The mapping dealers keep asking for the same thing: a VTOL fixed-wing survey drone that lifts off from a quarry bench or a stubble field, then covers ground on its wing. Their customers are survey firms that fly it themselves from the back of a van. We'd build about 100 a year. It should be a mid-priced machine, so cost matters, but a lost camera hurts more than a dearer part.

Most of them use a 0.55 kg camera: body 60 x 78 x 50 mm, lens 46 mm across and 23 mm long, ISO 1222 tripod socket, looking straight down. Some will fit one of up to 0.8 kg. It has to fly on the 22.2 V, 10 Ah packs they already charge (1 kg, 64 x 130 x 85 mm), drawing no more than 2.4 kW. They want an hour in the air at 16 m/s. Keep it under 6.5 kg with the heaviest camera, 2.1 m span and 1.5 m length. It must come apart into pieces no longer than 1 m and go together without tools.

They'll launch in 8 m/s of wind, hit gusts and pull-ups of 4 g, and land badly on rough ground, so whatever breaks first must be easy to change. Rotors and camera have to clear 80 mm of stubble. Expect dust, but no flying in rain. We assemble, paint and do light machining here, and we have suppliers for castings, composites, electronics, foam and plastic moulding, machining, printing, sheet metal and woodwork.

---

## What the hour and the hover ask for

Hover and cruise pull in opposite directions: hover wants thrust, cruise wants little drag. My first mass budget is 4.8 kg. Adding up the pieces and leads gives about 5.7 kg with the 0.55 kg camera and 5.9 kg with the 0.8 kg one, estimates still to be weighed. I size hover for 5.9 kg, or 58 N.

At 4 g the camera pulls 0.8 x 9.81 x 4 = 31 N. Each outer wing carries 62 N at 4.8 kg, and 76 N at 5.9 kg. For a bad landing I take 100 N up on one main leg, 1.7 times the weight, and 50 N at the tail.

## Three rotors, two of which tilt

A tail-sitter needs the fewest parts, but it hovers with its wing upright. About 0.42 m² in 8 m/s of wind catches 0.5 x 1.225 x 64 x 1.2 x 0.42 = 20 N, over a third of the weight. Four fixed lift rotors with a separate cruise propeller are simple, and each lifts only 58 / 4 = 14.5 N in hover. But four stopped propellers then drag through the whole survey leg.

I choose two rotors ahead of the wing that tilt forward for cruise, and a fixed one under the stern. Only that one stands idle on the wing.

The front rotors lie 578 mm ahead of the rear one. With the 0.55 kg camera the weight is 55.5 N and the balance point lies at about y 88, so the rear lifts 55.5 x 213 / 578 = 20.5 N. Each 13 x 8 propeller should give 39 N at 40 A, and 35 N on a low pack. That leaves a factor of 1.7, to be proved on a thrust stand.

## Two booms and a tail that is also a foot

A single central boom would have to pass over the rear rotor, and would need a third leg of its own under the tail. So two carbon booms, 22 x 20 mm and 392 mm apart, pass either side. Their inner faces are 185 mm from the centreline, 20 mm beyond the 165 mm blades. A 14 inch propeller would leave 7 mm.

The V-tail hangs from the booms at 33°. Its apex comes 196 x tan 33° = 127 mm below them and becomes the third foot, with a nylon skid that can be changed.

With 50 N there, each boom takes 25 N. At the boom joint that is 25 x 598 mm = 15 N m, or 48 MPa in the aluminium ferrule, against a yield near 240. At the apex, where the tail spars stop, a 2.5 mm aluminium V plate carries 25 x 196 = 4.9 N m at about 130 MPa, against a yield near 190.

## A wing that comes off in the hand

A 12 x 10 mm carbon spar slides from each outer wing into the 14 mm main spar. At the joint it stands alone: 76 N x 288 mm = 22 N m, over 88 mm³, gives 250 MPa. Rolled carbon tube usually bears about twice that, which the supplier must confirm. The rear pin and the thumb screw lie in slots, so the spar alone places the wing fore and aft and nothing binds.

## Tilting a running motor

A standard 65 g servo lies in a nylon cage with its output on the tilt axis. A U-shaped cradle of 2.5 mm aluminium straddles it, driven on one side and running on a 3 x 8 x 4 mm ball bearing on the other. The thrust line crosses the tilt axis, so thrust puts no torque on the servo. The tilting mass, about 0.26 kg some 50 mm from the axis, needs 0.13 N m, and 0.5 N m at 4 g. The servo is rated at 1.05 N m and stalls at 3.2.

Travel runs from 8° aft to 95° forward. At 8° aft the blades pass about 20 mm above the wing. A lug on the cage stops the cradle at 10.5°. Leaning one rotor 8° aft and the other 25° forward gives 17.5 N x 0.234 m x (sin 8° + sin 25°) = 2.3 N m of yaw, against 0.38 N m from the rear rotor.

A 22 mm square aluminium tube joins cage and nacelle. Strength would allow far less, with under 5 MPa at full thrust: its bore is there for the motor and servo leads, and its 3 mm wall for M3 threads.

## Control surfaces

Each of the four surfaces has a 16 g servo, a 17 mm arm and a 22 mm horn lever, a reduction of 1.3. A ruddervator at 20° and 16 m/s needs roughly 157 Pa x 0.0196 m² x 0.057 m x 0.3 = 0.05 N m, so 0.04 N m at a servo rated at 0.12.

## Foam, nylon and flat sheet

Laminated skins would be light, but they mean hand work on every aircraft. Moulded foam repeats well at 100 a year. It asks for 2° of draft, about 5 mm of wall and trailing edges of 3.2 mm. Carbon tubes and a laser-cut plywood frame carry the loads.

Nacelles, legs, cages and saddles are sintered PA12, because moulding tools wouldn't pay at this volume and the process allows hollow blades and angled lead passages. Flat brackets are laser-cut 5052. Of the sheet parts, only the cradle and camera tray are bent. The ferrules and idler bushes are turned.

Motors, servos, propellers, speed controllers, autopilot, radios, bearings and carbon tubes are bought.

## Power and leads

The pack feeds a power board through a 110 A anti-spark plug, which is also the isolator. Three 50 A controllers are limited to 40 A and sit on covers with their fins in the open air. The board has separate converters for each tilt servo, the surface servos, the autopilot and the camera, so a shorted camera lead can't take the controls down.

Each front motor lead loops freely round the tilt unit before it enters the beam. Tail servo leads run inside the booms and part at plugs in the ferrules.

## Building and mending it

The plywood frame is glued first, then the pod halves close round it and both spars slide through. Centre wings and nacelles follow, then legs, tilt units, electronics and camera.

In the field the tail with its booms and the two wings go on with thumb screws, and the hatch holds by magnets. A leg sits on a tenon of the nacelle, with two M3 screws through both. Its hollow blade is meant to break before the tenon; I estimate 19 and 17 MPa in a landing with 50 N sideways as well, to be tested.

## Check against the brief

- **Hour in the air:** missed. I estimate about 50 minutes with a fifth of the pack left. A parachute that takes all of the 0.6 kg left would cut that to about 50 x 5.7 / 6.3 = 45. The mean draw has to fall by a sixth before release, and by up to a quarter with the parachute. Outer wings up to 95 mm longer each, and propellers pitched for cruise, are to be worked out for that. If it can't, would 45 minutes do?
- **16 m/s:** to be tested. Stall comes at about 13 m/s with the heaviest camera, so the autopilot must be set to end the transition only above 15.
- **Mass under 6.5 kg:** to be weighed. I estimate 5.9 kg, and the parachute has to come out of the 0.6 kg left.
- **Span and length:** met, 1,870 and 1,315 mm.
- **Pieces under 1 m:** met. A wing with its spar is 905 mm long, and the body 917 mm with its rear propeller turned lengthwise.
- **No tools:** met, if the propellers stay on.
- **Cameras:** met for the 0.55 kg one. At 0.8 kg the balance holds by estimate, but the fit is to be tested, since that camera's size is still open. A 0.3 kg camera would need a 100 g trim weight.
- **Packs:** met in size, mass and voltage. They need a QS8 socket within their 85 mm, and must give about 113 A for short peaks when low: 108 A for the motors, and 0.1 kW / 20.4 V = 5 A for servos and electronics. The dealers must say whether theirs do.
- **2.4 kW:** met only with a cap, which isn't in the model yet. Hover takes about 40 A x 22.2 V = 0.9 kW. All three motors at their limit would alone take 3 x 36 A x 22.2 V = 2.4 kW, with up to 0.1 kW for servos and electronics on top, so the autopilot must be set to cap the total draw at 2.4 kW. That costs about 3% of full thrust, 39 N down to 38. On a low pack the motors take 3 x 36 A x 20.4 V = 2.2 kW, so the cap leaves the 35 N and the factor of 1.7 alone.
- **80 mm stubble:** met, with 101 mm under the belly, 114 mm under the rear rotor and about 155 mm under the front blades at 25° forward.
- **8 m/s wind, 4 g, rough landings:** to be tested as a whole aircraft.
- **Dust:** to be tested. The tilt joint is open, and its bearing is shielded, not sealed.
- **Easy repair:** met for legs, skid and propellers. That the leg breaks before the nacelle is to be tested; the margin is thin, and if the tenon goes first, the leg's wall must be thinned.
- **Not losing the camera:** missed in hover. If a rotor or tilt servo fails there, nothing takes its place, and 5.9 kg falls on whoever is below. It needs a parachute with its own trigger that also stops the rotors, and that serves too if a tilt sticks forward in cruise; the pod is full, so room must be made for it near the balance point. Below its lowest opening height, still to be tested, it saves neither camera nor bystander, so people must keep clear whenever the aircraft hovers.
- **Price:** not costed; I need suppliers' quotes before release.

Three more weaknesses stay open. The tail's pushrods sit about 35 mm above the ground, in the stubble, and need guards. The tilt has no brake and holds only under power, so it needs one, or a self-locking drive. And with the rotors tilted fully forward the blade tips reach about 18 mm below the feet, so it can never land like an aeroplane; a tilt stuck there needs the parachute.

The model that follows has neither the parachute nor the lower draw yet. With the parachute, the hover, spar and stall sums have to be redone for up to 6.5 kg. I hold its release for the parachute, the power cap, the pushrod guards, the tilt's brake or self-locking drive and the suppliers' quotes, and for the lower draw unless the dealers accept the shorter flight.

design.py (build123d, millimetres) builds the pieces and their assembly, and ends with product, the parts list, where each made piece names the folder of its shop programs. Its other words: bodies: what moves as one, the first standing still; joins: how the copies of a body hold; joints: a tree, each at 0 in the pose drawn; loops: pins that close a linkage; cables: drawn only; order: each copy with the way it comes from, and how far; show: about six seconds of the product at work; yearly: how many are made in a year; spec: the ratings, loads, sizes and flows of such a product; drives: what moves each axis; tools: tool points with their payload; balances: it walks, flies, swims or balances. Part 1 of 4:

FILE: design.py
"""Tilt-rotor VTOL survey drone with twin booms and a V-tail.

x runs along the span to the port tip, y aft from the wing's leading edge, z up from the ground.
Handed pieces are drawn for the port side and mirrored.
"""

import math
from functools import cache

from build123d import *


# ---------------------------------------------------------------- sizes

FIT = 0.1  # glue line or sliding play, a side
GRIP = 0.08  # by which a plug is wider than its socket, for its sprung contacts
LEAD_IN = 0.6  # chamfer on what is pushed together
SEAM = 0.5  # gap round hatch and belly cover
EDGE = 3.2  # trailing edges, the thinnest foam that fills
DRAFT, CORE_R = 2, 3  # degrees on the ribs, cells and channels that the foam moulds' cores form; the cells' corners
TAPER = math.tan(math.radians(DRAFT))
M3_CLEAR, M25_CLEAR, INSERT_D, INSERT_L = 3.4, 2.9, 4, 4

# Pod sections: y, crown, (x, z) of the top, shoulder, chine and belly creases, keel
POD = [
    (-299, 200.5, 1.5, 200, 2.5, 197, 2.5, 186, 1.5, 183, 182.5),
    (-285, 204, 9, 203, 11, 200, 11, 183, 5, 164, 163),
    (-260, 211, 20, 209, 25, 205, 26, 179, 17, 152, 150),
    (-195, 224, 33, 222, 46, 212, 48, 172, 34, 135, 132),
    (-140, 232, 43, 229, 60, 215, 61, 167, 42, 122, 119),
    (-90, 238, 47, 235, 66, 214, 68, 163, 45, 113, 110),
    (-20, 243, 46, 240, 70, 210, 72, 157, 47, 105, 102),
    (55, 242, 43, 239, 69, 205, 71, 154, 46, 104, 101),
    (140, 233, 31, 231, 57, 201, 60, 154, 38, 119, 116),
    (215, 221, 21, 219, 46, 196, 48, 153, 28, 132, 129),
    (300, 207, 15, 206, 27, 193, 28, 158, 17, 146, 144),
    (390, 198, 14, 197, 19, 191, 19, 165, 13, 158, 156),
]
STERN = [
    POD[-1],
    (415, 196, 17, 195, 22, 190, 22, 158, 18, 151, 150),
    (452, 198, 22, 195, 26, 190, 26, 150, 23, 143, 142),
    (478, 203, 15, 196, 18, 190, 18, 146, 15, 139, 138),
    (493, 206, 3, 199, 4, 195, 4, 142, 3, 137, 136),
]
POD_END = POD[-1][0]
CAP_EDGE, CAP_LIP = [(388, 193), (420, 188), (454, 188.5), (495, 194)], 0.8  # the lower edge of the stern's cap, and how far it stands out
AIR_SLOT, AIR_SLOT_AT = (19, 7), (453, 165)
CREASE = 4  # how far a crease is rounded
POD_WALL, SHELL_WALL = 6, 1.2  # foam and nylon
ROOM_Y = (-254, 335)
POD_RIBS = [(-76, -68, 150, 196), (63, 87, 156, 200), (149, 171, 156, 190), (208, 222, 150, 200)]  # y and z spans
SEAT_ANGLE = -3.3
SEAT = Plane((0, 0, 216)).rotated((SEAT_ANGLE, 0, 0))  # the hatch lies on it
HATCH_Y, HATCH_WALL, HATCH_CORNER, HATCH_RAKE = (-138, 152), 4.5, 18, 22
HATCH_MAGNETS, HATCH_ROOM, HATCH_KEY = [(x, y) for y in (-127, 144) for x in (16, -16)], (-117, 135), ((45, 53), (5, 45))
MAGNET_D, MAGNET_H = 8, 3
BELLY = Plane((0, 0, 141)).rotated((-6.6, 0, 0))  # the belly cover's seam
BELLY_END, BELLY_RAKE = -15, 48
BELLY_SCREWS, SPOT_FACE, PAD_DEPTH = [(-208, 0.54), (-106, 0.47)], 0.2, 2.2  # y, and how far down the lower facet
FIN, FIN_Y, FIN_PEG = [(228, 112, 135, 9), (238, 114, 135, 8), (245, 120, 135, 6), (249, 126, 135, 4), (251, 131, 134.5, 2)], 126, 5.6  # z, y from and to, thickness
PITOT_X, PITOT_Z, PITOT_Y, PITOT_NOSE, NEEDLE, PITOT_W = 45, 237, -165, -229, 32, 11
PITOT_SIDE, PITOT_FOOT = [(-206, 231.5), (-186, 231), (-190, 212), (-141, 212), (-144, 224), (-153, 245), (-206, 242.5)], (57, 20)
PROBE_D, PROBE_L, NIPPLE_D, NIPPLES = 4, 45, 1.4, ((1.1, 10), (-1.1, 4))  # pitot and static nipple: off the axis, length
STICK_D, STICK_L = 6, 50
NOSE_STICK = Plane((8, -269, 160), z_dir=(6, 0, -1))
ROOT_STICK = Plane((54, 108, 199.5), z_dir=(10, -2.5, -0.5))
BUTTON_AT, BUTTON_D, LAMP_AT, LAMP_D = (120, 138, 190.5), 7, (62, 178, 190), 5

# Wing: per cent of chord along, upper and lower skin above the flat underside (Clark Y
WING_FOIL = [(0, 3.5, 3.5), (0.4, 4.6, 2.55), (1.25, 5.45, 1.93), (2.5, 6.5, 1.47), (5, 7.9, 0.93), (10, 9.6, 0.35), (15, 10.7, 0.05), (20, 11.35, 0),
             (30, 11.7, 0), (40, 11.4, 0), (50, 10.5, 0), (60, 9.15, 0), (70, 7.35, 0), (80, 5.2, 0), (90, 2.8, 0), (100, 0, 0)]
WING_Z, JOINT_X, RIB_T, ROOT_RIB_T = 159, 252, 4, 2.5
FOAM_END, WING_START = JOINT_X - RIB_T, JOINT_X + SEAM + ROOT_RIB_T
JOINT = (0, 276, WING_Z, 0.97)  # leading edge, chord, underside, thickness against the foil's
WING = [(WING_START, *JOINT), (850, 37, 180, 154.5, 1)]
WINGLET = [WING[1], (868, 39, 177, 154.5, 1), (884, 45, 166, 158, 1), (900, 56, 143, 168, 1.15), (916, 71, 110, 185, 1.35), (929, 86, 76, 201, 1.5), (935, 96, 55, 208, 1.4)]
CENTRE_RISE = math.tan(math.radians(0.5))  # of the centre wing's underside, toward the joint
CENTRE_WING = [(x, nose, chord, WING_Z - CENTRE_RISE * (FOAM_END - x), thick)
               for x, nose, chord, thick in ((12, -22, 350, 0.89), (45, -19, 328, 0.92), (70, -13, 313, 0.95), (95, -6, 299, 0.975), (130, -4, 291, 0.985), (FOAM_END, *JOINT[:2], JOINT[3]))]
BLEND, BLEND_REACH = 15, 7  # the wing root's blend into the pod
ROOT_JOINT = [(88, -40), (88, 60), (40, 330)]  # in plan: the centre wing is glued to a stub of the pod, filled and painted over
WING_WALL, SKIN_T = 5, 3
STUB_WINDOWS = [(36, 62), (88, 147), (173, 208)]  # at the side frame
WING_RIBS, WING_RIB_T = (WING_START + 3, 345, 440, 535, 645, 740, 835), 5
SKIN_FRONT, SKIN_BACK, SKIN_LAND = 0.14, [(WING_START, 234), (447, 222), (470, 172), (840, 159)], 5  # the lower skin's outline
SPAR_Z, MAIN_SPAR_Y, REAR_SPAR_Y, DUCT_Y = 170, 75, 160, 118
SPAR_D, WING_SPAR_D, WING_PIN_D, SANDED = 14, 12, 8, 0.05  # carbon tubes with a 1 mm wall; the centre spars are sanded for their glue
REAR_SPAR_X, WING_SPAR_X, WING_PIN_X = 240, (30, 640), (241, 341)
PITCH_PLAY, COLLAR = 1.6, (15.6, 10)  # the wing's pin and screw lie in slots, so that its spar alone places it; the root rib's collar
WING_PLUG = (16, 8)  # the connector in the wing joint
RIB_WINDOW, RIB_WINDOW_AT = (36, 15), (42, 173)
SLEEVE_X, SLEEVE_D = 184, 18
LOCK_AT, LOCK_T = (243, 218, 152), 3  # the wing's thumb screw

# Booms and tail
BOOM_X, BOOM_D, BOOM_BORE, BOOM_Y = 196, 22, 20, (285, 800)
BOOM_L = BOOM_Y[1] - BOOM_Y[0]
BOOM_SCREW, SPIGOT_SCREWS = 50, (766, 780)  # from each end; the y of the two underneath
ROOT_Y, HANGER_L, ROOT_SOCKET_Y = 67, 12, 250  # the boom's root tube runs forward under both spars
DOWEL_D, DOWEL_L, DOWEL_Y, DOWEL_Z = 3, 30, 262, 126  # clocks and pins the ferrule
SPIGOT_D, SPIGOT_L, SADDLE_BORE = BOOM_BORE - FIT, 60, 16
FERRULE_IN, FERRULE_BORE, FERRULE_RELIEF = 45, 12, (17.5, 85)  # the wall stays thick for the thumb screw
TAIL_PLUG, TAIL_SOCKET_L = (8, 3), 6  # in the ferrule
TAIL_FOIL = [(u, t, -t) for u, t in [(0, 0), (0.4, 0.82), (1.25, 1.42), (2.5, 1.96), (5, 2.67), (10, 3.51), (15, 4.01), (20, 4.3), (30, 4.5), (40, 4.35), (50, 3.97),
                                     (60, 3.42), (70, 2.75), (80, 1.97), (90, 1.09), (100, 0)]]  # NACA 0009
TAIL_ANGLE, TAIL_APEX, TAIL_ROOT = 33, 11, 14
TAIL = [(0, 824, 193, 0, 1), (408, 810, 82, 0, 1.15)]  # along the panel, as JOINT
TAIL_SPAR_S, TAIL_SPAR_Y, TAIL_SPAR_Z, TAIL_SPAR_W = (3, 310), 848, -1.2, 5  # square carbon tube
JOINER_T, JOINER_L, JOINER_Z, JOINER_TIP = 2.5, 100, (-5.7, 3.9), (-4, 1.6)  # the V plate across the apex reaches past the servo's pocket; on the panel's axes
TAIL_COVER, TAIL_COVER_T = [(TAIL_ROOT, 836), (110, 836), (200, 841), (314, 842), (314, 854), (70, 854), (70, 866), (TAIL_ROOT, 866)], 1  # closes the channels under a panel
HUB_WALL, SKID_W, SKID_T, SKID_Y, SKID_SCREWS, SKID_BOSS = 1.3, 8, 2.5, (850, 916), (862, 902), (7, 6)
SADDLE_S = BOOM_X / math.cos(math.radians(TAIL_ANGLE))
SADDLE = [(800, 12, 12), (815, 12.5, 12.5), (835, 12, 13), (860, 8.5, 11), (872, 5.8, 9.4), (880, 3, 8.2)]  # y, half width, half height
SADDLE_SCREWS, SADDLE_SEAT, SADDLE_RELIEF = (822, 838), -8.3, 1

# Control surfaces: ends of the hinge line, and places along it from the horn
AILERON, AILERON_HORN, AILERON_HINGES = ((500, 188), (852, 175)), 90, (-60, 70, 225)
RUDDER, RUDDER_HORN, RUDDER_HINGES = ((40, 941), (384, 848)), 47, (-25, 110, 265)
BEVEL, HINGE_GAP, HINGE_RISE = 22, 0.3, 7
HINGE_D, HINGE_L, KNUCKLE_ROOM = 3, 15, 6
SERVO_AXIS, ARM_PIN, HORN_PIN = (-50, -4), (-42, -19), (11, -19)  # (y, z) from the hinge line
HORN_T, HORN_W, HORN_PLATE, HORN_SEAT = 1.6, 10, (8, 14, 4.5), 3
ROD_D, ROD_HOLE, ROD_BEND, ROD_TAIL, ROD_THREAD = 1.6, 1.65, 1.6, 6, 12  # the Z-bend's radius and free end; M1.6 for the clevis
HORN_X = -ROD_BEND - HORN_T / 2  # the horn stands in line with the rod, beside the servo arm
CLEVIS_D, CLEVIS_L, CLEVIS_SLOT, CLEVIS_IN = 4.4, 20, 9, 7  # from its pin; the rod is screwed in so far, 3 mm more or less for trim
KEEPER, KEEPER_Y = (6, 3), -6  # the sleeve that holds the clevis shut
TRAY_T, TRAY_X, TRAY_L, TRAY_R = 1.2, (-40, 13), 44, 4
RAIL, RAIL_X, RAIL_PITCH = (5.5, 35.8, 6), (-34.6, 7.6), 26  # glued into the foam, for the tray's screws

# Servos: case length, width, over the ears, hole pitch along and across, hole, above and below the ears, axis from the end, collar, its height, spline, its height, screw
TILT_SERVO = (40.4, 20, 54.5, 49.5, 10, 3.4, 10, 26.7, 10.1, 13, 1.6, 5.9, 3.8, 3)  # the standard servo case
MICRO_SERVO = (22.8, 12.2, 32.3, 27.8, 0, 2.4, 6.8, 15.9, 6.1, 11.6, 4, 4.8, 3, 2)  # the micro servo case
EAR_T, MICRO_EAR_X = 2.5, -14.2
TRAY_Y = SERVO_AXIS[0] + MICRO_SERVO[8] - MICRO_SERVO[0] / 2

# Nacelle sections: y, x from and to, z from and to, corner radius
NACELLE_X, TILT_Y, TILT_Z, TILT_RANGE = 234, -125, 153, (-8, 95)
NACELLE = [(-28, 219, 249, 143, 171, 6), (-14, 217, 249.5, 143, 174, 8), (0, 212, 250.5, 143, 180, 12), (14, 208, 251, 143, 180, 12), (55, 201, 251, 142, 174, 10),
           (100, 195, 251, 140, 173, 10), (150, 192, 250, 139, 173, 10), (200, 190, 226, 136, 172, 10), (245, 189, 204, 134, 167, 6)]
KEEL_X, KEEL_Z, KEEL_R, KEEL_WALL = (BOOM_X - 12.8, BOOM_X + 12.8), 125.5, 12.5, 1.4  # holds the boom's root
KEEL = [(24, 212, 222, 147, 170, 4), (46, 194, 213, 136, 170, 9), (ROOT_Y, *KEEL_X, KEEL_Z, 167, KEEL_R), (240, *KEEL_X, KEEL_Z, 167, KEEL_R), (BOOM_Y[0], *KEEL_X, KEEL_Z, 151.1, KEEL_R)]
NACELLE_ROOM, NACELLE_WINDOW, LID_Z = (2, 236), ((206, 243), (96, 146)), 157.1  # the window lets the leads through its lid
LID_RAMP = [(6, 163), (16, 159), (32, LID_Z)]  # y and z: the lid's underside rises into the leading edge
LID_HOLE_AT, LID_HOLE_D = (207, 55), 16  # the tail servo's lead is turned aft through it
NACELLE_NOTCH = (206, 18)  # outboard and ahead of this, the nacelle is the leading edge
ARM_FRONT, ARM_W, ARM_Z, ARM_R = -58, 30, (143, 171), 6
BEAM, BEAM_WALL, BEAM_Y, BEAM_Z, BEAM_MITRE = 22, 3, (-75, -7), 157, 45
BUSH_Y, BUSH_D, BUSH_HOLE, BUSH_COLLAR = (-67, BEAM_Y[1]), 14.2, 12.6, 4  # lines the beam for the leads
STRAP_SCREWS, SIDE_SCREWS, SIDE_SCREW_Z = (-79, -65, -51, -37), (-72, -42), 160
STRAP_L, STRAP_W, STRAP_T = 58, 11, 2
ESC, ESC_AT, ESC_COVER, ESC_SCREWS, COVER_T = (25, 56, 10), (229, 124, 138), (39, 68), (33, 50), 1
ESC_SOCKETS = {"Motor plug": -2, "Pair plug": 8, "Supply plug": 18}  # along its top
SINK, SINK_FINS = (25, 56, 6), 7
REAR_ESC = Plane((0, 215, 128.5)).rotated((10, 0, 0))  # the rear speed controller's cover lies under it
ESC_FRAME, ESC_COLLAR = (42, 74, 2.4), (42, 66, 8)
LEG = [(0, 226, -22, -10, 6, 2), (20, 226.5, -32, -16, 7, 2), (50, 228, -47, -24, 8.5, 2), (76, 230, -58, -26, 10, 2), (104, 233, -64, -27, 13.5, 2.3),
       (120, NACELLE_X, -62, -26, 16.5, 2.8), (134, NACELLE_X, -62, -22, 19, 3), (142.5, NACELLE_X, -63, -10, 24, 3)]  # z, x, y from and to, thickness, fullness
LEG_SCREWS, LEG_SEAT, LEG_LIP = ((-38, 134), (-42, 122)), 7.5, 1.5
TENON, TENON_FILLET = [(112, 6, -53, -35), (LEG[-1][0], 12, -56, -28)], 4  # z, thickness, y from and to; stronger than the leg that it carries

# Tilt unit, from its axis
CRADLE_T, CRADLE_HALF, CRADLE_TOP, CHEEK_R, CRADLE_R = 2.5, 28, 30, 13, 22
CHEEK_X = CRADLE_HALF - CRADLE_T
TILT_EAR_X, CAGE_HALF, CAGE_SIDE, CAGE_NOSE, CAGE_BACK = 8.1, 13, -23, -19.5, 38
TILT_STOP, STOP_W, STOP_Y = TILT_RANGE[0] - 2.5, 12, (17, 27)  # the cradle's rim meets the cage here, before the blades can meet the wing
DISC_D, DISC_T, DISC_PCD, DISC_HOLE = 20, 2.5, 14, 7.5
IDLER_D, IDLER_BORE, IDLER_W, IDLER_FLANGE = 8, 3, 4, (9.5, 0.9)  # F693ZZ
IDLER_SEAT = IDLER_D - 0.01
BUSH_NOSE, BUSH_BODY, BUSH_HEAD, IDLER_BOSS = (4.6, 0.7), (8, 4), (12, 1.3), 16  # the idler bush's steps, across and long, and its boss

# Rotors
MOTOR_D, MOTOR_H, MOTOR_PCD, PROP_SEAT, STUD_L = 42, 37, 25, 45, 20  # 3520 outrunner: 4 x M3 on a 25 mm circle, M6 stud
VENT_R, VENT = 16, (11, 5)  # four air inlets in the base
OUTLET_D, OUTLET_END = 9.5, 28  # where the leads leave the base
PROP_R, HUB_D, WOOD_HUB, CARBON_HUB, SPACER_L = 165, 21, 11, 6, 8
BLADE = [(5, 20, 0.54, 0), (20, 19, 0.48, 12), (38, 25, 0.25, 26), (62, 29, 0.16, 25), (92, 28, 0.13, 19), (125, 22, 0.12, 14), (153, 14, 0.13, 12), (PROP_R, 6, 0.2, 11)]  # radius, chord, thickness against chord, angle
PROP_ANGLES = (47, 93, 87)  # port, starboard, rear
REAR_Y, REAR_Z, PLATE_T = 453, 179, 2.5
PLATE_SCREWS = [(9, -32), (-9, -32), (0, 26)]
BELL_GAP, PLATE_PLAY, BULKHEAD_T = 3, 0.2, 2  # round the rear bell; round its plate, in the two bulkheads
TUBE_D, TUBE_Y, TUBE_Z, SOCKET_Y = 16, (182, 410), 178, 368  # the stern tube

# Plywood frame and what it carries
PLY, FRAME_X, FLOOR_Z, FLOOR_Y, TAB = 3, 35, 143, (-97, 142), 16
FLOOR_TABS, FORMER_Y, FORMER_TOP, RING_Y, RING_Z = (-82, -17, 100), (-96.5, 62.5), 167, (184, 213), (162, 192)
FRAME_SIDE = [(-134, 200), (-102, 135), (135, 135), (185, 152), (221, 159), (221, 190)]
FRAME_WAIST, FRAME_WINDOWS = (-99, 126, 196), [(-58, -8), (2, 54), (92, 144)]
FRONT_DECK, REAR_DECK = (-134, -102), (137, 158)
BATTERY, BATTERY_Y, BATTERY_PAD = (64, 130, 68), -28, (10, 150, 1)  # at the front of its 25 mm of travel between the formers
STRAP_BAND, STRAP_Y = (20, 1.2), (-54, 20)
BATTERY_SOCKET, BATTERY_SOCKET_Y = (30, 24, 17), -2  # on top of the pack, open forward
EAR_Y, EAR_Z, TIE = 44, (214.2, 223.5), (3.6, 1.2)  # the battery leads are tied to an ear of the side frame
BOARD, BOARD_T, BOARD_Y, BOARD_SPACER, STANDOFF, STANDOFF_STUD = (68, 68), 1.6, 118, 8, 30, 6
STACK_HOLES, STACK_Y, SHELF = (60, 40), 110, (68, 50)
SHELF_Z = FLOOR_Z + BOARD_SPACER + BOARD_T + STANDOFF
AUTOPILOT, AUTOPILOT_Y, PAD_T = (54, 39, 17), 114, 3
BOARD_PORTS = {"battery": [(-21, -29), (-11, -29)], "port": [(29, -5), (29, 3)], "starboard": [(-29, -5), (-29, 3)], "rear": [(12, -14.5), (5, -14.5)],
               "tilt": [(28, 25), (-28, 25)], "servos": [(1, -28)], "autopilot": [(16, -29)], "camera": [(-23, -5.5)]}  # plus, then minus; the tilt servos' port, then starboard
CAMERA, CAMERA_Y, LENS_D, LENS_L = (60, 78, 50), -150, 46, 23
TRIPOD_D, TRIPOD_Z, TRIPOD_DEPTH, TRIPOD_L, UPRIGHT_W = 6.35, 22, 5.5, 6.35, 24  # the camera's ISO 1222 socket, 1/4-20 UNC; its screw; the tray's upright for it
DAMPERS, DAMPER_Z, DAMPER_H, DAMPER_STUD, CAMERA_TRAY, CAMERA_TRAY_T = (42, 90), 142, 8, 5, (62, 100), 1.5
TRIM_AT = (0, -228, 149)  # seat for a trim weight: 100 g here balance a 0.3 kg camera
WIRE_HOLES = {"battery": 4.4, "port": 3, "starboard": 3, "rear": 3}
RADIO, RADIO_Y = (54, 28, 11), -118
NOSE_MODULES = {"satellite": ((25, 25, 9), (0, -242)), "airspeed": ((20, 18, 9), (13, -210)), "control": ((14, 20, 6), (-15, -211))}  # size, place on the nose deck
SENSOR_NIPPLES, SENSOR_NIPPLE_H = [(3, -4), (-3, -4)], 4
ANTENNA_SOCKETS, ANTENNA_WINDOW = [(3.5, -4), (-3.5, -4)], (14, 7)  # under the control receiver, and through the nose deck
RIM_T, RIM_RIB, RIM_Y, NOSE_DECK_END = 2, (3, 14), (-266, -94), -200

# Plugs: width, height, depth in the socket, and how far they stand proud
PLUG_SIZES = {"Battery plug": (26, 13, 8, 22), "Supply plug": (16, 8, 7, 8), "Motor plug": (18, 7, 5, 10), "Tilt plug": (10, 4, 4, 2.5),  # QS8-S, XT60, three 3.5 mm bullets
              "Harness plug": (16, 5, 4, 6), "Rail plug": (11, 4, 3, 6), "Lead plug": (8, 4, 3, 6), "Pair plug": (3.4, 3, 3, 6), "Coax plug": (3.6, 3.6, 3, 8)}  # the last is MMCX
# The autopilot's sockets, all in its top: plug, x, y; the first four come on both sides
PILOT_SOCKETS = {"harness": ("Harness plug", 11, -10), "aileron": ("Lead plug", 21, -4.5), "tail": ("Lead plug", 21, 5), "controller": ("Pair plug", 21, 13.5),
                 "button": ("Pair plug", 11, 9.5), "lamp": ("Pair plug", 11, 16), "rear": ("Pair plug", -11, 9.5), "servos": ("Rail plug", 0, -6), "autopilot": ("Lead plug", 0, 8)}

# Leads: diameter or thickness, and cores
MOTOR_LEAD = (9, 3)  # three 2.5 mm2 wires in a sleeve
BATTERY_LEAD, SUPPLY_LEAD, RAIL_LEAD, TILT_LEAD = (4.5, 1), (3.3, 1), (2.5, 4), (1.8, 3)  # 6 and 2.5 mm2, flat 0.75 and 0.5 mm2
SERVO_LEAD, PAIR_LEAD, SIGNAL_LEAD, WIDE_LEAD = (1.6, 3), (1.6, 2), (2, 4), (2, 6)  # flat
COAX, HOSE = (1.2, 2), (2.5, 0)
BEND, LOOP_R, PLUG_HIGH = 3.3, 31.5, 8  # bend radius in diameters, radius of the motor leads' loops, a plug's height on the board
LANE_X, LANE_Z, CROSSING_Y, ARCH_Z = (41, 43.8), (203.3, 206.1), -145, 218.5  # where leads run in the pod
CAMERA_LANE_Z = (205.1, 206.7)  # the camera's supply and trigger leads
SUPPLY_Z, TILT_LANE_Z, SIGNAL_Z = (167.3, 171), 175, 179.5  # and in the centre wing


# ---------------------------------------------------------------- helpers

CUT = Mode.SUBTRACT
FLOORED = (Align.CENTER, Align.CENTER, Align.MIN)


def between(rows, at):
    """The row at a station, on curves through the given rows that never overshoot them."""
    k = max(0, min(len(rows) - 2, sum(row[0] <= at for row in rows) - 1))
    step = rows[k + 1][0] - rows[k][0]
    t = (at - rows[k][0]) / step

    def slope(j, i):
        p, q = ((rows[n + 1][i] - rows[n][i]) / (rows[n + 1][0] - rows[n][0]) for n in (max(j - 1, 0), min(j, len(rows) - 2)))
        return 2 * p * q / (p + q) if p * q > 0 else 0

    return (at, *((1 + 2 * t) * (1 - t) ** 2 * rows[k][i] + t * t * (3 - 2 * t) * rows[k + 1][i] + step * t * (1 - t) * ((1 - t) * slope(k, i) - t * slope(k + 1, i))
                  for i in range(1, len(rows[0]))))


def stations(first, last, count, crowd=1.0):
    """Stations from first to last; crowd over 1 packs them toward the first."""
    return [first + (last - first) * (k / (count - 1)) ** crowd for k in range(count)]


def block(x, y, z, mode=Mode.ADD, on=Plane.XY):
    """A box in the piece being built, by its spans on a plane."""
    add(on.location * Solid.make_box(x[1] - x[0], y[1] - y[0], z[1] - z[0], Plane((x[0], y[0], z[0]))), mode=mode)


def rod(start, way, d, length, mode=Mode.ADD):
    """A cylinder in the piece being built."""
    add(Solid.make_cylinder(d / 2, length, Plane(start, z_dir=way)), mode=mode)


def bore(start, way, d, depth, mode=CUT):
    """A round seat with a lead-in at its mouth."""
    with BuildPart(mode=Mode.PRIVATE) as seat:
        with BuildSketch(Plane.XZ):
            Polygon((0, -FIT), (d / 2 + LEAD_IN + FIT, -FIT), (d / 2, LEAD_IN), (d / 2, depth), (0, depth), align=None)
        revolve(axis=Axis.Z)
    add(facing(start, way) * seat.part, mode=mode)


def square_bore(start, way, side, depth, mode=CUT):
    """The same for a square tube that lies along y."""
    plane = Plane(start, x_dir=(1, 0, 0), z_dir=way)
    add(Solid.make_loft([Wire.make_rect(size, size, plane.offset(z)) for z, size in ((-FIT, side + 2 * (LEAD_IN + FIT)), (LEAD_IN, side), (depth, side))], ruled=True), mode=mode)


def about(middle, size):
    return (middle - size / 2, middle + size / 2)


def grid(size, centre=(0, 0)):
    """The four corners of a hole pattern."""
    return [(x, y) for y in about(centre[1], size[1]) for x in about(centre[0], size[0])[::-1]]


def ring(d, count, start=0):
    return [(d / 2 * math.cos(math.radians(start + 360 * k / count)), d / 2 * math.sin(math.radians(start + 360 * k / count))) for k in range(count)]


def drilled(part, holes):
    """The part after its jig-drilled holes, each (start, way, d, depth), ending in the drill's point."""
    with BuildPart() as drills:
        for start, way, d, depth in holes:
            rod(start, way, d, depth)
            add(Solid.make_cone(d / 2, 0, 0.3 * d, Plane(Vector(start) + Vector(way).normalized() * depth, z_dir=way)))
    with BuildPart() as piece:
        add(part)
        add(drills.part, mode=CUT)
    return piece.part


def rectangle(x, y):
    return [(x[0], y[0]), (x[1], y[0]), (x[1], y[1]), (x[0], y[1])]


def drafted(corners, level, zs, on=Plane.XY, r=0):
    """What a core forms between two heights: its outline holds at a level, and narrows upward."""
    with BuildPart() as core:
        with BuildSketch(on.offset(zs[0])) as mouth:
            Polygon(*corners, align=None)
            offset(amount=(level - zs[0]) * TAPER, kind=Kind.INTERSECTION)
            if r:
                fillet(mouth.vertices(), r + (zs[1] - zs[0]) * TAPER)
        extrude(amount=zs[1] - zs[0], taper=DRAFT)
    return core.part


def pocket(x, y, z, on=Plane.XY):
    """A drafted room by its spans, which hold at its top."""
    return drafted(rectangle(x, y), z[1], z, on)


def channel(xs, y, z, d, deep=22):
    """A round-topped room along x, open below, with drafted sides and ends."""
    r, cos, sin = d / 2, math.cos(math.radians(DRAFT)), math.sin(math.radians(DRAFT))
    mouth = r / cos + deep * TAPER
    with BuildPart() as core:
        with BuildSketch(Plane.YZ.offset(xs[0] - 2)):
            with BuildLine():
                ThreePointArc((y + r * cos, z + r * sin), (y, z + r), (y - r * cos, z + r * sin))
                Polyline((y - r * cos, z + r * sin), (y - mouth, z - deep), (y + mouth, z - deep), (y + r * cos, z + r * sin))
            make_face()
        extrude(amount=xs[1] - xs[0] + 4)
        for x, way in zip(xs, (1, -1)):
            split(bisect_by=Plane((x, y, z + r), z_dir=(way, 0, -TAPER)))
    return core.part


def mirrored(part):
    """The starboard twin of a port piece."""
    with BuildPart() as twin:
        add(part)
        mirror(about=Plane.YZ, mode=Mode.REPLACE)
    return twin.part


def facing(at, way, x_dir=None):
    return Plane(at, x_dir=x_dir, z_dir=way).location


def across(place, flip="x"):
    """The same place on the starboard side, for a piece that is its own mirror image along that axis of its own."""
    plane = Plane(place)
    origin, x_dir, z_dir = (Vector(-v.X, v.Y, v.Z) for v in (plane.origin, plane.x_dir, plane.z_dir))
    return facing(origin, -z_dir if flip == "z" else z_dir, -x_dir if flip == "x" else x_dir)


def both(*places, flip="x"):
    """Port places first, then their starboard twins."""
    return [*places, *(across(place, flip) for place in places)]


def hinge_plane(line, horn, z, on=Plane.XY):
    """x along a hinge line, y aft, the origin at the horn."""
    start, end = (on.from_local_coords((*point, z)) for point in line)
    way = (end - start).normalized()
    return Plane(start + way * horn, x_dir=way, z_dir=on.z_dir)


def hinge_span(line, horn):
    return (-horn, math.dist(*line) - horn)


# ---------------------------------------------------------------- frames of the main units

TILT_AT = Pos(NACELLE_X, TILT_Y, TILT_Z)
PANEL_AT = Pos(0, 0, TAIL_APEX) * Rot(0, -TAIL_ANGLE, 0)
BOOM_Z = TAIL_APEX + BOOM_X * math.tan(math.radians(TAIL_ANGLE))
BOOM_AT = Pos(BOOM_X, BOOM_Y[0], BOOM_Z)
DROOP = (WING[0][3] - WING[1][3]) / (WING[1][0] - WING[0][0])
UNDERSIDE = Plane((0, 0, WING_Z + DROOP * WING_START), x_dir=(1, 0, -DROOP), z_dir=(DROOP, 0, 1))  # of the outer wing
CENTRE_UNDERSIDE = Plane((0, 0, WING_Z - CENTRE_RISE * FOAM_END + 3 * FIT), x_dir=(1, 0, CENTRE_RISE), z_dir=(-CENTRE_RISE, 0, 1))  # its skin lies a little within the section
AILERON_PLANE = hinge_plane(AILERON, AILERON_HORN, HINGE_RISE, UNDERSIDE)
RUDDER_PLANE = hinge_plane(RUDDER, RUDDER_HORN, 0)  # on the panel
TAIL_SPAR_L = TAIL_SPAR_S[1] - TAIL_SPAR_S[0]
JOINER_Y = TAIL_SPAR_Y - TAIL_SPAR_W / 2 - FIT - JOINER_T  # its front face
SPAR_YS, FRAME_OUT = (MAIN_SPAR_Y, REAR_SPAR_Y), FRAME_X + PLY


# ---------------------------------------------------------------- the skin


def creases(rows, y, wall=0):
    """Corners (x, z) of a faceted section from crown round to keel, on the outside or a wall further in."""

    def outside(at):
        _, crown, *middle, keel = between(rows, at)
        return [Vector(0, crown), *(Vector(*middle[k:k + 2]) for k in range(0, 8, 2)), Vector(0, keel)]

    here, ahead = outside(y), outside(y - 1)
    if not wall:
        return here
    lines = []
    for k in range(5):
        way = (here[k + 1] - here[k]).normalized()
        inward = Vector(way.Y, -way.X)
        taper = inward.dot(here[k] + here[k + 1] - ahead[k] - ahead[k + 1]) / 2
        lines.append((here[k] + inward * wall * math.hypot(1, taper), way))
    centre = (Vector(0, 0), Vector(0, 1))
    lines = [centre, *lines, centre]
    return [p + u * ((q - p).cross(v).Z / u.cross(v).Z) for (p, u), (q, v) in zip(lines, lines[1:])]


def faceted(rows, ys, wall=0):
    """A body with rounded creases, lofted through its sections at ys."""
    wires = []
    for y in ys:
        half = creases(rows, y, wall)
        corners = [Vector(p.X, y, p.Y) for p in half] + [Vector(-p.X, y, p.Y) for p in half[-2:0:-1]]
        bends = []
        for k, corner in enumerate(corners):
            arms = [corners[(k + step) % len(corners)] - corner for step in (-1, 1)]
            before, after = (corner + arm.normalized() * CREASE * math.tanh(0.35 * arm.length / CREASE) for arm in arms)
            bends.append((before, corner, after))
        wires.append(Wire([edge for bend, following in zip(bends, bends[1:] + bends[:1]) for edge in (Edge.make_bezier(*bend), Edge.make_line(bend[2], following[0]))]))
    return Solid.make_loft(wires)


def facet(y, k, down):
    """The plane that touches the pod's facet k at y, a fraction of the way down it; z points out."""

    def point(at, t):
        upper, lower = creases(POD, at)[k:k + 2]
        p = upper + (lower - upper) * t
        return Vector(p.X, at, p.Y)

    along = point(y + 1, down) - point(y - 1, down)
    return Plane(point(y, down), x_dir=along, z_dir=(point(y, 1) - point(y, 0)).cross(along))


def seam_half_width(y, wall):
    """Half the pod's width in the belly cover's seam, a wall inside the skin; y is taken along the seam."""
    spot = BELLY.from_local_coords((0, y, -RIM_T))
    chine, belly = creases(POD, spot.Y, wall)[3:5]
    return belly.X + (chine.X - belly.X) * (spot.Z - belly.Y) / (chine.Y - belly.Y)


@cache
def pod_skin():
    return faceted(POD, stations(POD[0][0], POD_END, 26, 1.5))


def hatch_zone(gap=0):
    front, back = HATCH_Y[0] + gap, HATCH_Y[1] - gap
    with BuildPart() as zone:
        with BuildSketch(Plane(SEAT.origin, x_dir=SEAT.y_dir, z_dir=SEAT.x_dir)) as side:
            Polygon((front, gap), (back, gap), (back + 60 * math.tan(math.radians(HATCH_RAKE)), 60), (front, 60), align=None)
            fillet(side.vertices().group_by(Axis.Y)[0].sort_by(Axis.X)[-1], HATCH_CORNER - gap)
        extrude(amount=100, both=True)
    return zone.part


def belly_zone(gap=0):
    with BuildPart() as zone:
        with BuildSketch(Plane(BELLY.origin, x_dir=BELLY.y_dir, z_dir=BELLY.x_dir)) as side:
            Polygon((-320, -gap), (-320, -70), (BELLY_END - gap + 70 * math.tan(math.radians(BELLY_RAKE)), -70), (BELLY_END - gap, -gap), align=None)
            fillet(side.vertices().group_by(Axis.Y)[-1].sort_by(Axis.X)[-1], 8)
        extrude(amount=100, both=True)
    return zone.part


def foil(table, x, nose, chord, level, thick=1, swell=0):
    """An aerofoil section at x; swell fattens it where it nears the pod's side."""
    sides = []
    for side, sign in ((1, 1), (2, -1)):
        points = []
        for row in table:
            u = row[0] / 100
            y = nose + chord * u
            edge = EDGE * u * (0.5 * sign if table is TAIL_FOIL else side == 1)
            blend = swell and swell * math.tanh(5 * math.sqrt(u)) * (1 - 0.6 * u) / (1 + math.exp((x - between(POD, y)[6]) / BLEND_REACH))
            points.append(Vector(x, y, level + chord * thick * row[side] / 100 + edge + sign * blend))
        sides.append(points)
    upper, lower = sides
    steps = [math.sqrt(row[0] / 100) for row in table]
    return Wire([Edge.make_spline(upper, parameters=steps), Edge.make_line(upper[-1], lower[-1]), Edge.make_spline(lower[::-1], parameters=[1 - s for s in steps[::-1]])])


def wing_row(x):
    return between(CENTRE_WING if x < JOINT_X else WING if x <= WING[1][0] else WINGLET, x)


def wing_top(x, y):
    """Height of the wing's upper skin."""
    _, nose, chord, level, thick = wing_row(x)
    u = (y - nose) / chord
    return level + chord * thick * between(WING_FOIL, 100 * u)[1] / 100 + EDGE * u


def skin_front(x):
    _, nose, chord, *_ = wing_row(x)
    return nose + SKIN_FRONT * chord


def wing_cells(outlines, skin, on):
    """Drafted rooms that rise from a lower skin to a wall under the upper one."""
    roof = skin.moved(Pos(0, 0, -WING_WALL))
    with BuildPart() as cells:
        add([drafted(corners, SKIN_T, (-1, 36), on, CORE_R) for corners in outlines])
        add(roof, mode=Mode.INTERSECT)
    return cells.part


def spar_walls(y, d):
    """The y of the cells on each side of a spar's channel."""
    return about(y, d + 2 * (WING_WALL + 4 * FIT))


@cache
def centre_wing_skin():
    """From inside the pod, through the root blend, to the joint rib."""
    return Solid.make_loft([foil(WING_FOIL, *between(CENTRE_WING, x), BLEND) for x in stations(CENTRE_WING[0][0], FOAM_END, 30)])


def nacelle_notch():
    x, y = NACELLE_NOTCH
    return Solid.make_box(JOINT_X - x, y + 20, 50, Plane((x, -20, WING_Z - 10)))


def root_zone(beyond=0):
    """All that lies inboard of the centre wing's joint with the pod."""
    with BuildPart() as zone:
        with BuildSketch(Plane.XY.offset(WING_Z - 40)):
            Polygon(*((x + beyond, y) for x, y in ROOT_JOINT), (0, ROOT_JOINT[-1][1]), (0, ROOT_JOINT[0][1]), align=None)
        extrude(amount=100)
    return zone.part


def root_x(y):
    """Where that joint lies."""
    (x0, y0), (x1, y1) = ROOT_JOINT[1:]
    return x0 + (x1 - x0) * max(y - y0, 0) / (y1 - y0)


WINGLET_STATIONS = stations(WINGLET[0][0], WINGLET[-1][0], 18)


@cache
def wing_skin():
    with BuildPart() as skin:
        add(Solid.make_loft([foil(WING_FOIL, *row) for row in WING]))
        add(Solid.make_loft([foil(WING_FOIL, *between(WINGLET, x)) for x in WINGLET_STATIONS]))
    return skin.part


def panel_skin(first=TAIL_ROOT, last=TAIL[1][0]):
    return Solid.make_loft([foil(TAIL_FOIL, *between(TAIL, s)) for s in (first, last)])


def rounded_wire(y, x0, x1, z0, z1, r, wall=0):
    corners = Wire.make_polygon([(x0 + wall, y, z0 + wall), (x1 - wall, y, z0 + wall), (x1 - wall, y, z1 - wall), (x0 + wall, y, z1 - wall)])
    return Face(corners).fillet_2d(r - wall, corners.vertices()).outer_wire()


def rounded(rows, ys, wall=0):
    """A body lofted along y through rounded rectangles."""
    return Solid.make_loft([rounded_wire(*between(rows, y), wall) for y in ys])


def oval(plane, a, b, full=2):
    """A smooth closed section with half axes a and b; full is 2 for an ellipse, and more for squarer ones."""
    points = [Vector(a * x, b * y) / (abs(x) ** full + abs(y) ** full) ** (1 / full) for x, y in ring(2, 16)]
    return Wire([Edge.make_spline([plane.from_local_coords(point) for point in points], periodic=True, parameters=list(range(17)))])


# ---------------------------------------------------------------- pod


@cache
def pod_outside():
    """The port half with its wing stub, before it is hollowed."""
    with BuildPart() as half:
        add(pod_skin())
        block((-100, 0), (-400, 500), (0, 300), CUT)
        add(centre_wing_skin() & root_zone())
        add([hatch_zone(), belly_zone()], mode=CUT)
    return half.part


@cache
def pod_inside():
    """The room in a half, with the ribs that bear on the side frame, and the windows through the wing stub."""
    with BuildPart() as room:
        add(faceted(POD, stations(*ROOM_Y, 20, 1.2), POD_WALL))
        with BuildSketch(Plane.YZ.offset(FRAME_OUT)):
            for y0, y1, z0, z1 in POD_RIBS:
                with Locations((y0, z0)):
                    Rectangle(y1 - y0, z1 - z0, align=Align.MIN)
        extrude(amount=50, taper=-DRAFT, mode=CUT)
        for ys in STUB_WINDOWS:
            corners = [*((y, WING_Z + SKIN_T) for y in ys), *((y, wing_top(root_x(y), y) - WING_WALL + 1) for y in ys[::-1])]
            add(drafted(corners, FRAME_OUT, (FRAME_OUT - 8, root_x(ys[0]) + 1), Plane.YZ, CORE_R))
        for wide, long, high in (ESC_FRAME, (*ESC_COLLAR[:2], 12)):  # stepped seat for the rear speed controller's frame
            block(about(0, wide + 2 * FIT), about(0, long + 2 * FIT), (-3, high + FIT), on=REAR_ESC)
        rod((0, ROOM_Y[1] - 5, TUBE_Z), (0, 1, 0), TUBE_D + 2 * FIT, POD_END - ROOM_Y[1])
        rod((0, SOCKET_Y, TUBE_Z), (0, 1, 0), TUBE_D + 4 + 2 * FIT, POD_END - SOCKET_Y + 1)
    return room.part


@cache
def pod_half():
    with BuildPart() as half:
        add(pod_outside())
        add(pod_inside(), mode=CUT)
    return half.part


PITOT_PLANE = facet(PITOT_Y, 1, 0.45)
SPAR_HOLES = [((FRAME_OUT, y, SPAR_Z), (1, 0, 0), SPAR_D, math.ceil(root_x(y)) + 3 - FRAME_OUT) for y in SPAR_YS]
POD_HOLES = [
    *SPAR_HOLES,
    (PITOT_PLANE.origin + PITOT_PLANE.z_dir, -PITOT_PLANE.z_dir, 8, 12),  # pitot hoses
    (ROOT_STICK.origin + ROOT_STICK.z_dir * 24, -ROOT_STICK.z_dir, STICK_D + FIT, 26),
    (Vector(LAMP_AT) + (0, 0, 1), (0, 0, -1), LAMP_D + FIT, 14),
]


def make_port_pod_half():
    return drilled(pod_half(), POD_HOLES)


def make_starboard_pod_half():
    return mirrored(drilled(pod_half(), SPAR_HOLES))


@cache
def centre_wing_outside():
    with BuildPart() as wing:
        add(centre_wing_skin())
        add([root_zone(), nacelle_notch()], mode=CUT)
    return wing.part


def centre_skin_outline():
    """It stops short of the nacelle's sleeves, and leaves the duct between them open to the nacelle."""
    (root, knee), back = ROOT_JOINT[1], SKIN_BACK[0][1]
    ahead, behind = MAIN_SPAR_Y - SLEEVE_D / 2, REAR_SPAR_Y + SLEEVE_D / 2
    return [(root, skin_front(root)), (FOAM_END, skin_front(FOAM_END)), (FOAM_END, ahead), (SLEEVE_X, ahead), (SLEEVE_X, behind), (FOAM_END, behind),
            (FOAM_END, back), (root_x(back), back), (root, knee)]


@cache
def centre_wing_inside():
    """Rebate for the skin, a closed cell ahead and behind, the duct for the leads, and channels for spars and sleeves."""
    (front, duct_front), (duct_back, rear) = (spar_walls(y, SLEEVE_D) for y in SPAR_YS)
    root, tip, back = ROOT_JOINT[1][0] + WING_WALL, FOAM_END - WING_WALL, SKIN_BACK[0][1] - SKIN_LAND
    cells = [[*((x, skin_front(x) + SKIN_LAND / 2) for x in (root, tip)), (tip, front), (root, front)],
             rectangle((root_x(duct_back) - 8, FOAM_END + 8), (duct_front, duct_back)),
             [(root_x(rear) + WING_WALL, rear), (tip, rear), (tip, back), (root_x(back) + WING_WALL, back)]]
    beyond = Solid.make_loft([foil(WING_FOIL, x, *wing_row(min(x, FOAM_END))[1:]) for x in stations(CENTRE_WING[1][0], FOAM_END + 12, 8)])
    with BuildPart() as room:
        add(drafted(centre_skin_outline(), SKIN_T + 4, (-6, SKIN_T), CENTRE_UNDERSIDE))
        add(wing_cells(cells, beyond, CENTRE_UNDERSIDE))
        for y in SPAR_YS:
            add([channel((root_x(y) - 4, SLEEVE_X), y, SPAR_Z, SPAR_D + 2 * FIT), channel((SLEEVE_X - FIT, FOAM_END + 1), y, SPAR_Z, SLEEVE_D + 2 * FIT)])
    return room.part


@cache
def centre_wing_moulding():
    with BuildPart() as wing:
        add(centre_wing_outside())
        add(centre_wing_inside(), mode=CUT)
    return wing.part


BUTTON_HOLES = [(Vector(BUTTON_AT) + (0, 0, 1), (0, 0, -1), BUTTON_D + FIT, 10)]


def make_port_centre_wing():
    return drilled(centre_wing_moulding(), BUTTON_HOLES)


def make_starboard_centre_wing():
    return mirrored(centre_wing_moulding())


def make_centre_skin():
    """Closes the centre wing's cells; turned over for starboard."""
    with BuildPart() as skin:
        with BuildSketch():
            Polygon(*centre_skin_outline(), align=None)
            offset(amount=-FIT, kind=Kind.INTERSECTION)
        extrude(amount=SKIN_T / 2, both=True)
    return skin.part


@cache
def hatch_outside():
    with BuildPart() as hatch:
        add(pod_skin())
        add(hatch_zone(SEAM), mode=Mode.INTERSECT)
        (x0, x1), ys = HATCH_KEY
        for xs in ((x0, x1), (-x1, -x0)):  # keys drop inside the pod's rim
            block(xs, ys, (-5, 3), on=SEAT)
    return hatch.part


@cache
def hatch_inside():
    """Room for battery and autopilot, and the magnets' pockets."""
    with BuildPart() as room:
        add(faceted(POD, stations(HATCH_Y[0], HATCH_Y[1], 10), HATCH_WALL))
        block((-80, 80), HATCH_ROOM, (-1, 60), Mode.INTERSECT, SEAT)
        (x0, _), ys = HATCH_KEY
        for xs in ((x0, 80), (-80, -x0)):
            block(xs, ys, (-2, 60), CUT, SEAT)
        for x, y in HATCH_MAGNETS:
            rod(SEAT.from_local_coords((x, y, -1)), SEAT.z_dir, MAGNET_D + FIT, MAGNET_H + 1)
    return room.part


HATCH_HOLES = [((0, FIN_Y, 236), (0, 0, -1), FIN_PEG + 2 * FIT, 9)]  # for the fin's peg


def make_hatch():
    with BuildPart() as hatch:
        add(hatch_outside())
        add(hatch_inside(), mode=CUT)
    return drilled(hatch.part, HATCH_HOLES)


def make_dorsal_fin():
    """The hatch is lifted by it."""
    with BuildPart() as fin:
        rows = [between(FIN, z) for z in stations(FIN[-1][0], FIN[0][0], 9, 1.4)]
        add(Solid.make_loft([oval(Plane((0, (y0 + y1) / 2, z)), thick / 2, (y1 - y0) / 2) for z, y0, y1, thick in rows]))
        add(pod_skin(), mode=CUT)
        rod((0, FIN_Y, FIN[0][0]), (0, 0, 1), FIN_PEG, 10)
    return fin.part

def make_pitot_fairing():
    with BuildPart() as fairing:
        with BuildSketch(Plane.YZ.offset(PITOT_X)) as side:
            Polygon(*PITOT_SIDE, align=None)
            fillet(side.vertices().filter_by_position(Axis.Y, 220, 250).filter_by_position(Axis.X, -200, -140), 5)
        extrude(amount=PITOT_W / 2, both=True)
        fillet([e for f in fairing.faces().filter_by(Axis.X) for e in f.edges() if e.center().Z > PITOT_SIDE[2][1] + 1 and e.center().Y > PITOT_SIDE[0][0] + 1], 4)
        (neck, low), (_, high) = PITOT_SIDE[0], PITOT_SIDE[-1]
        add(Solid.make_loft([rounded_wire(PITOT_NOSE, *about(PITOT_X, 6.4), *about(PITOT_Z, 6.4), 3),
                             rounded_wire(neck, *about(PITOT_X, PITOT_W - FIT), low + FIT, high - FIT, 4.2)]))  # the nose tapers to the probe
        with BuildSketch(PITOT_PLANE.offset(-4)):
            with Locations((-2, -1.5)):
                RectangleRounded(*PITOT_FOOT, 7)
        extrude(amount=5.6)
        add(pod_skin(), mode=CUT)
        rod((PITOT_X, PITOT_NOSE, PITOT_Z), (0, 1, 0), PROBE_D + 2 * FIT, PROBE_L + 1, CUT)
        block(about(PITOT_X, PITOT_W - 4), (PITOT_NOSE + PROBE_L, -157), (200, PITOT_Z + 3), CUT)  # room for nipples and hoses, open below
    return fairing.part


BELLY_PADS = both(*(facet(y, 3, down).location for y, down in BELLY_SCREWS))
NOSE_STICKS = both(NOSE_STICK.location)
DAMPER_XY = grid(DAMPERS, (0, CAMERA_Y))


def make_belly_cover():
    with BuildPart() as room:
        add(faceted(POD, stations(-284, 50, 18, 1.4), SHELL_WALL))
        for pad in map(Plane, BELLY_PADS):
            rod(pad.origin - pad.z_dir * PAD_DEPTH, pad.z_dir, 10, 4, CUT)
        for x, y in DAMPER_XY:  # posts for the camera's dampers
            rod((x, y, DAMPER_Z), (0, 0, -1), 9, 45, CUT)
        rod(TRIM_AT, (0, 0, -1), 12, 20, CUT)
        for stick in map(Plane, NOSE_STICKS):
            rod(stick.origin, stick.z_dir, STICK_D + 4, 20, CUT)
    with BuildPart() as cover:
        add(pod_skin())
        add(belly_zone(SEAM), mode=Mode.INTERSECT)
        add(room.part, mode=CUT)
        for pad in map(Plane, BELLY_PADS):
            rod(pad.origin - pad.z_dir * SPOT_FACE, pad.z_dir, 6.4, 2, CUT)
            rod(pad.origin, -pad.z_dir, M3_CLEAR, 4, CUT)
        for x, y in DAMPER_XY:
            bore((x, y, DAMPER_Z), (0, 0, -1), INSERT_D, DAMPER_STUD + 0.7)
        bore(TRIM_AT, (0, 0, -1), INSERT_D, 6)
        for stick in map(Plane, NOSE_STICKS):
            rod(stick.origin - stick.z_dir, stick.z_dir, STICK_D + 2 * FIT, 30, CUT)
        rod((0, CAMERA_Y, DAMPER_Z), (0, 0, -1), LENS_D + 4, 45, CUT)  # lens opening and cooling air inlet
    return cover.part


def make_payload_frame():
    """Rim of the belly opening, with the cover's lugs and the deck for the nose sensors."""
    rib_w, rib_h = RIM_RIB
    outer = [(seam_half_width(y, SHELL_WALL + SEAM), y) for y in stations(*RIM_Y, 9)]
    rib = [(seam_half_width(y, POD_WALL + SEAM), y) for y in (NOSE_DECK_END - 30, *stations(NOSE_DECK_END, RIM_Y[1], 5))]
    inner = [(x - rib_w, y) for x, y in rib]
    with BuildPart() as frame:
        for pad in map(Plane, BELLY_PADS):
            block((-6, 6), (-6, 16), (-PAD_DEPTH - 6, -PAD_DEPTH), on=pad)
            bore(pad.origin - pad.z_dir * PAD_DEPTH, -pad.z_dir, INSERT_D, 7)
        block((-80, 80), (-300, 0), (-RIM_T / 2, 30), CUT, BELLY)
        with BuildSketch(BELLY):
            Polygon(*outer, *((-x, y) for x, y in outer[::-1]), align=None)
            Polygon(*inner[1:], *((-x, y) for x, y in inner[:0:-1]), align=None, mode=CUT)
            with Locations(Vector(NOSE_MODULES["control"][1]) + (0, ANTENNA_SOCKETS[0][1])):
                SlotOverall(*ANTENNA_WINDOW, mode=CUT)  # the antennas plug in from below
        extrude(amount=-RIM_T)
        with BuildSketch(BELLY):
            Polygon(*rib, *inner[::-1], align=None)
            mirror(about=Plane.YZ)
        extrude(amount=rib_h, dir=BELLY.z_dir)
    return frame.part


def make_controller_frame():
    """Carries the rear speed controller's cover in the pod's belly."""
    with BuildPart() as frame:
        Box(*ESC_FRAME, align=FLOORED)
        Box(*ESC_COLLAR, align=FLOORED)
        block(*(about(0, size - 2 * SHELL_WALL) for size in ESC_COLLAR[:2]), (ESC_FRAME[2], ESC_COLLAR[2]), CUT)
        with GridLocations(*ESC_SCREWS, 2, 2):
            Cylinder(3.6, ESC_COLLAR[2], align=FLOORED)
            Cylinder(0.85, ESC_COLLAR[2], align=FLOORED, mode=CUT)
        block(about(0, ESC[0] + 2), about(0, ESC[1] + 4), (0, ESC_COLLAR[2]), CUT)
    return frame.part


def motor_vents():
    """Cuts the motor base's air inlets in the sketch being drawn."""
    with PolarLocations(VENT_R, 4):
        SlotOverall(*VENT, rotation=90, mode=CUT)


def plate_outline(gap=0):
    """The rear motor plate, from the motor's axis."""
    (x, front), _, (_, back) = PLATE_SCREWS
    with BuildSketch() as outline:
        Circle(MOTOR_D / 2 + gap)
        with Locations((0, front / 2)):
            RectangleRounded(2 * (x + 5 + gap), -front + 2 * (5 + gap), 5 + gap)
        with Locations((0, back / 2)):
            SlotCenterToCenter(back, 2 * (5 + gap), rotation=90)
        fillet([v for v in outline.vertices() if abs(math.hypot(v.X, v.Y) - MOTOR_D / 2 - gap) < 0.01 and abs(v.Y) > 1], 3)
    return outline.sketch


def make_stern_housing():
    seat, socket_end, ys = REAR_Z + PLATE_T, TUBE_Y[1] + 2, stations(POD_END, STERN[-1][0], 18)
    with BuildPart() as room:
        add(faceted(STERN, ys[:-2], SHELL_WALL))
        block((-30, 30), (POD_END - 1, POD_END + 2), (130, 210), CUT)
        rod((0, POD_END, TUBE_Z), (0, 1, 0), TUBE_D + 4, socket_end - POD_END, CUT)
        block((-1, 1), (POD_END, socket_end), (TUBE_Z, 210), CUT)  # webs tie the socket to the shell
        block((-30, 30), (POD_END, socket_end), about(TUBE_Z, 2), CUT)
        for x, y in PLATE_SCREWS:
            rod((x, REAR_Y + y, seat), (0, 0, 1), 9, 30, CUT)
        for _, y in PLATE_SCREWS[1:]:  # a bulkhead ahead of the motor and one behind it tie the bosses to both sides
            block((-30, 30), about(REAR_Y + y, BULKHEAD_T), (130, 210), CUT)
        block((-1, 1), (POD_END, REAR_Y + PLATE_SCREWS[0][1]), (seat + 2, 210), CUT)
    with BuildPart() as cap:  # printed in one with the housing
        with BuildSketch(Plane.YZ):
            with BuildLine():
                Spline(*CAP_EDGE)
                Polyline(CAP_EDGE[-1], (CAP_EDGE[-1][0], 215), (CAP_EDGE[0][0], 215), CAP_EDGE[0])
            make_face()
        extrude(amount=30, both=True)
        add(faceted(STERN, ys, -CAP_LIP), mode=Mode.INTERSECT)
    with BuildPart() as housing:
        add(faceted(STERN, ys))
        add(cap.part)
        rod((0, SOCKET_Y, TUBE_Z), (0, 1, 0), TUBE_D + 4, POD_END - SOCKET_Y + 1)
        add(room.part, mode=CUT)
        bore((0, SOCKET_Y, TUBE_Z), (0, 1, 0), TUBE_D + 2 * FIT, TUBE_Y[1] - SOCKET_Y)
        rod((0, SOCKET_Y, TUBE_Z), (0, 1, 0), TUBE_D - 3, socket_end - SOCKET_Y + 1, CUT)
        extrude(Pos(0, REAR_Y, seat) * plate_outline(PLATE_PLAY), amount=-PLATE_T, mode=CUT)  # the bulkheads centre and clock the plate
        extrude(Pos(0, REAR_Y, REAR_Z) * plate_outline(0.8), amount=-60, mode=CUT)  # the motor goes in from below
        rod((0, REAR_Y, REAR_Z - 1), (0, 0, -1), MOTOR_D + 2 * BELL_GAP, 60, CUT)
        for x, y in PLATE_SCREWS:
            bore((x, REAR_Y + y, seat), (0, 0, 1), INSERT_D, 6)
        with BuildSketch(Plane.YZ):
            with Locations(AIR_SLOT_AT):
                SlotOverall(*AIR_SLOT, rotation=90)  # cooling air for the motor
        extrude(amount=30, both=True, mode=CUT)
    return housing.part


def make_motor_plate():
    with BuildPart() as plate:
        with BuildSketch():
            add(plate_outline())
            Circle(5, mode=CUT)
            motor_vents()
            with Locations(*ring(MOTOR_PCD, 4, 45), *PLATE_SCREWS):
                Circle(M3_CLEAR / 2, mode=CUT)
        extrude(amount=PLATE_T)
    return plate.part


# ---------------------------------------------------------------- plywood frame

TAB_SLOT = (TAB + 2 * FIT, PLY + 2 * FIT)
FORMER_TAB_Z = (FLOOR_Z + FORMER_TOP) / 2
BOARD_XY = grid(STACK_HOLES, (0, STACK_Y))
BOARD_HOLES = grid(STACK_HOLES, (0, STACK_Y - BOARD_Y))  # from the board's middle


def make_side_frame():
    """Drawn in (y, z)."""

    def seat(y, z):
        point = SEAT.from_local_coords((0, y, z))
        return (point.Y, point.Z)

    waist_from, waist_to, waist_z = FRAME_WAIST
    top = [seat(REAR_DECK[1] + 1, -PLY), seat(REAR_DECK[0], -PLY), seat(REAR_DECK[0], 0), seat(REAR_DECK[0] - 5, 0), (waist_to, waist_z),
           (EAR_Y + 12, waist_z), (EAR_Y + 6, EAR_Z[1]), (EAR_Y - 6, EAR_Z[1]), (EAR_Y - 12, waist_z), (waist_from, waist_z),
           seat(FRONT_DECK[1] + 3, 0), seat(FRONT_DECK[1], 0), seat(FRONT_DECK[1], -PLY), seat(FRONT_DECK[0], -PLY)]
    with BuildPart() as side:
        with BuildSketch():
            Polygon(*FRAME_SIDE, *top, align=None)
            with Locations(*((y, SPAR_Z) for y in SPAR_YS)):
                Circle(SPAR_D / 2 + FIT, mode=CUT)
            for y0, y1 in FRAME_WINDOWS:
                with Locations(((y0 + y1) / 2, SPAR_Z)):
                    RectangleRounded(y1 - y0, 32, 8, mode=CUT)
            with Locations((-116, 198)):
                Circle(10, mode=CUT)
            with Locations((EAR_Y, EAR_Z[0])):
                Rectangle(TIE[0] + 1, PLY, align=(Align.CENTER, Align.MAX), mode=CUT)  # for the cable tie
            with Locations(*((y, FLOOR_Z - PLY / 2) for y in FLOOR_TABS)):
                Rectangle(*TAB_SLOT, mode=CUT)
            with Locations(*((y + PLY / 2, FORMER_TAB_Z) for y in FORMER_Y), *((y + PLY / 2, sum(RING_Z) / 2) for y in RING_Y)):
                Rectangle(*TAB_SLOT, rotation=90, mode=CUT)
        extrude(amount=PLY)
    return side.part


def make_floor():
    with BuildPart() as floor:
        with BuildSketch():
            with Locations((0, sum(FLOOR_Y) / 2)):
                Rectangle(2 * FRAME_X, FLOOR_Y[1] - FLOOR_Y[0])
            with Locations(*((0, y) for y in FLOOR_TABS)):
                Rectangle(2 * (FRAME_X + PLY), TAB)
            with Locations(*((x, y) for x in (FRAME_X, -FRAME_X) for y in STRAP_Y)):
                Rectangle(2 * FRAME_X - BATTERY[0], STRAP_BAND[0] + 2, mode=CUT)  # the battery straps pass here
            with Locations((0, -62), (0, -16), (0, 30), (0, STACK_Y + 3)):
                RectangleRounded(40, 38, 8, mode=CUT)
            with Locations(*BOARD_XY):
                Circle(M3_CLEAR / 2, mode=CUT)
        extrude(amount=PLY)
    return floor.part


def make_former():
    """A battery stop, drawn in (x, z)."""
    with BuildPart() as former:
        with BuildSketch():
            with Locations((0, FORMER_TAB_Z)):
                Rectangle(2 * FRAME_X, FORMER_TOP - FLOOR_Z)
                Rectangle(2 * (FRAME_X + PLY), TAB)
                SlotOverall(46, 16, mode=CUT)
        extrude(amount=PLY)
    return former.part


def make_tube_ring():
    """Holds the stern tube, drawn in (x, z)."""
    with BuildPart() as holder:
        with BuildSketch():
            with Locations((0, sum(RING_Z) / 2)):
                RectangleRounded(2 * FRAME_X, RING_Z[1] - RING_Z[0], 3)
                Rectangle(2 * (FRAME_X + PLY), TAB)
            with Locations((0, TUBE_Z)):
                Circle(TUBE_D / 2 + FIT, mode=CUT)
                with Locations((22, 0), (-22, 0)):
                    Circle(6, mode=CUT)
        extrude(amount=PLY)
    return holder.part


def deck(span):
    with BuildPart() as plate:
        with BuildSketch():
            with Locations((0, sum(span) / 2)):
                Rectangle(2 * (FRAME_X + PLY), span[1] - span[0])
            with Locations(*(place for place in HATCH_MAGNETS if span[0] < place[1] < span[1])):
                Circle((MAGNET_D + FIT) / 2, mode=CUT)
        extrude(amount=PLY)
    return plate.part


def make_front_deck():
    return deck(FRONT_DECK)


def make_rear_deck():
    return deck(REAR_DECK)
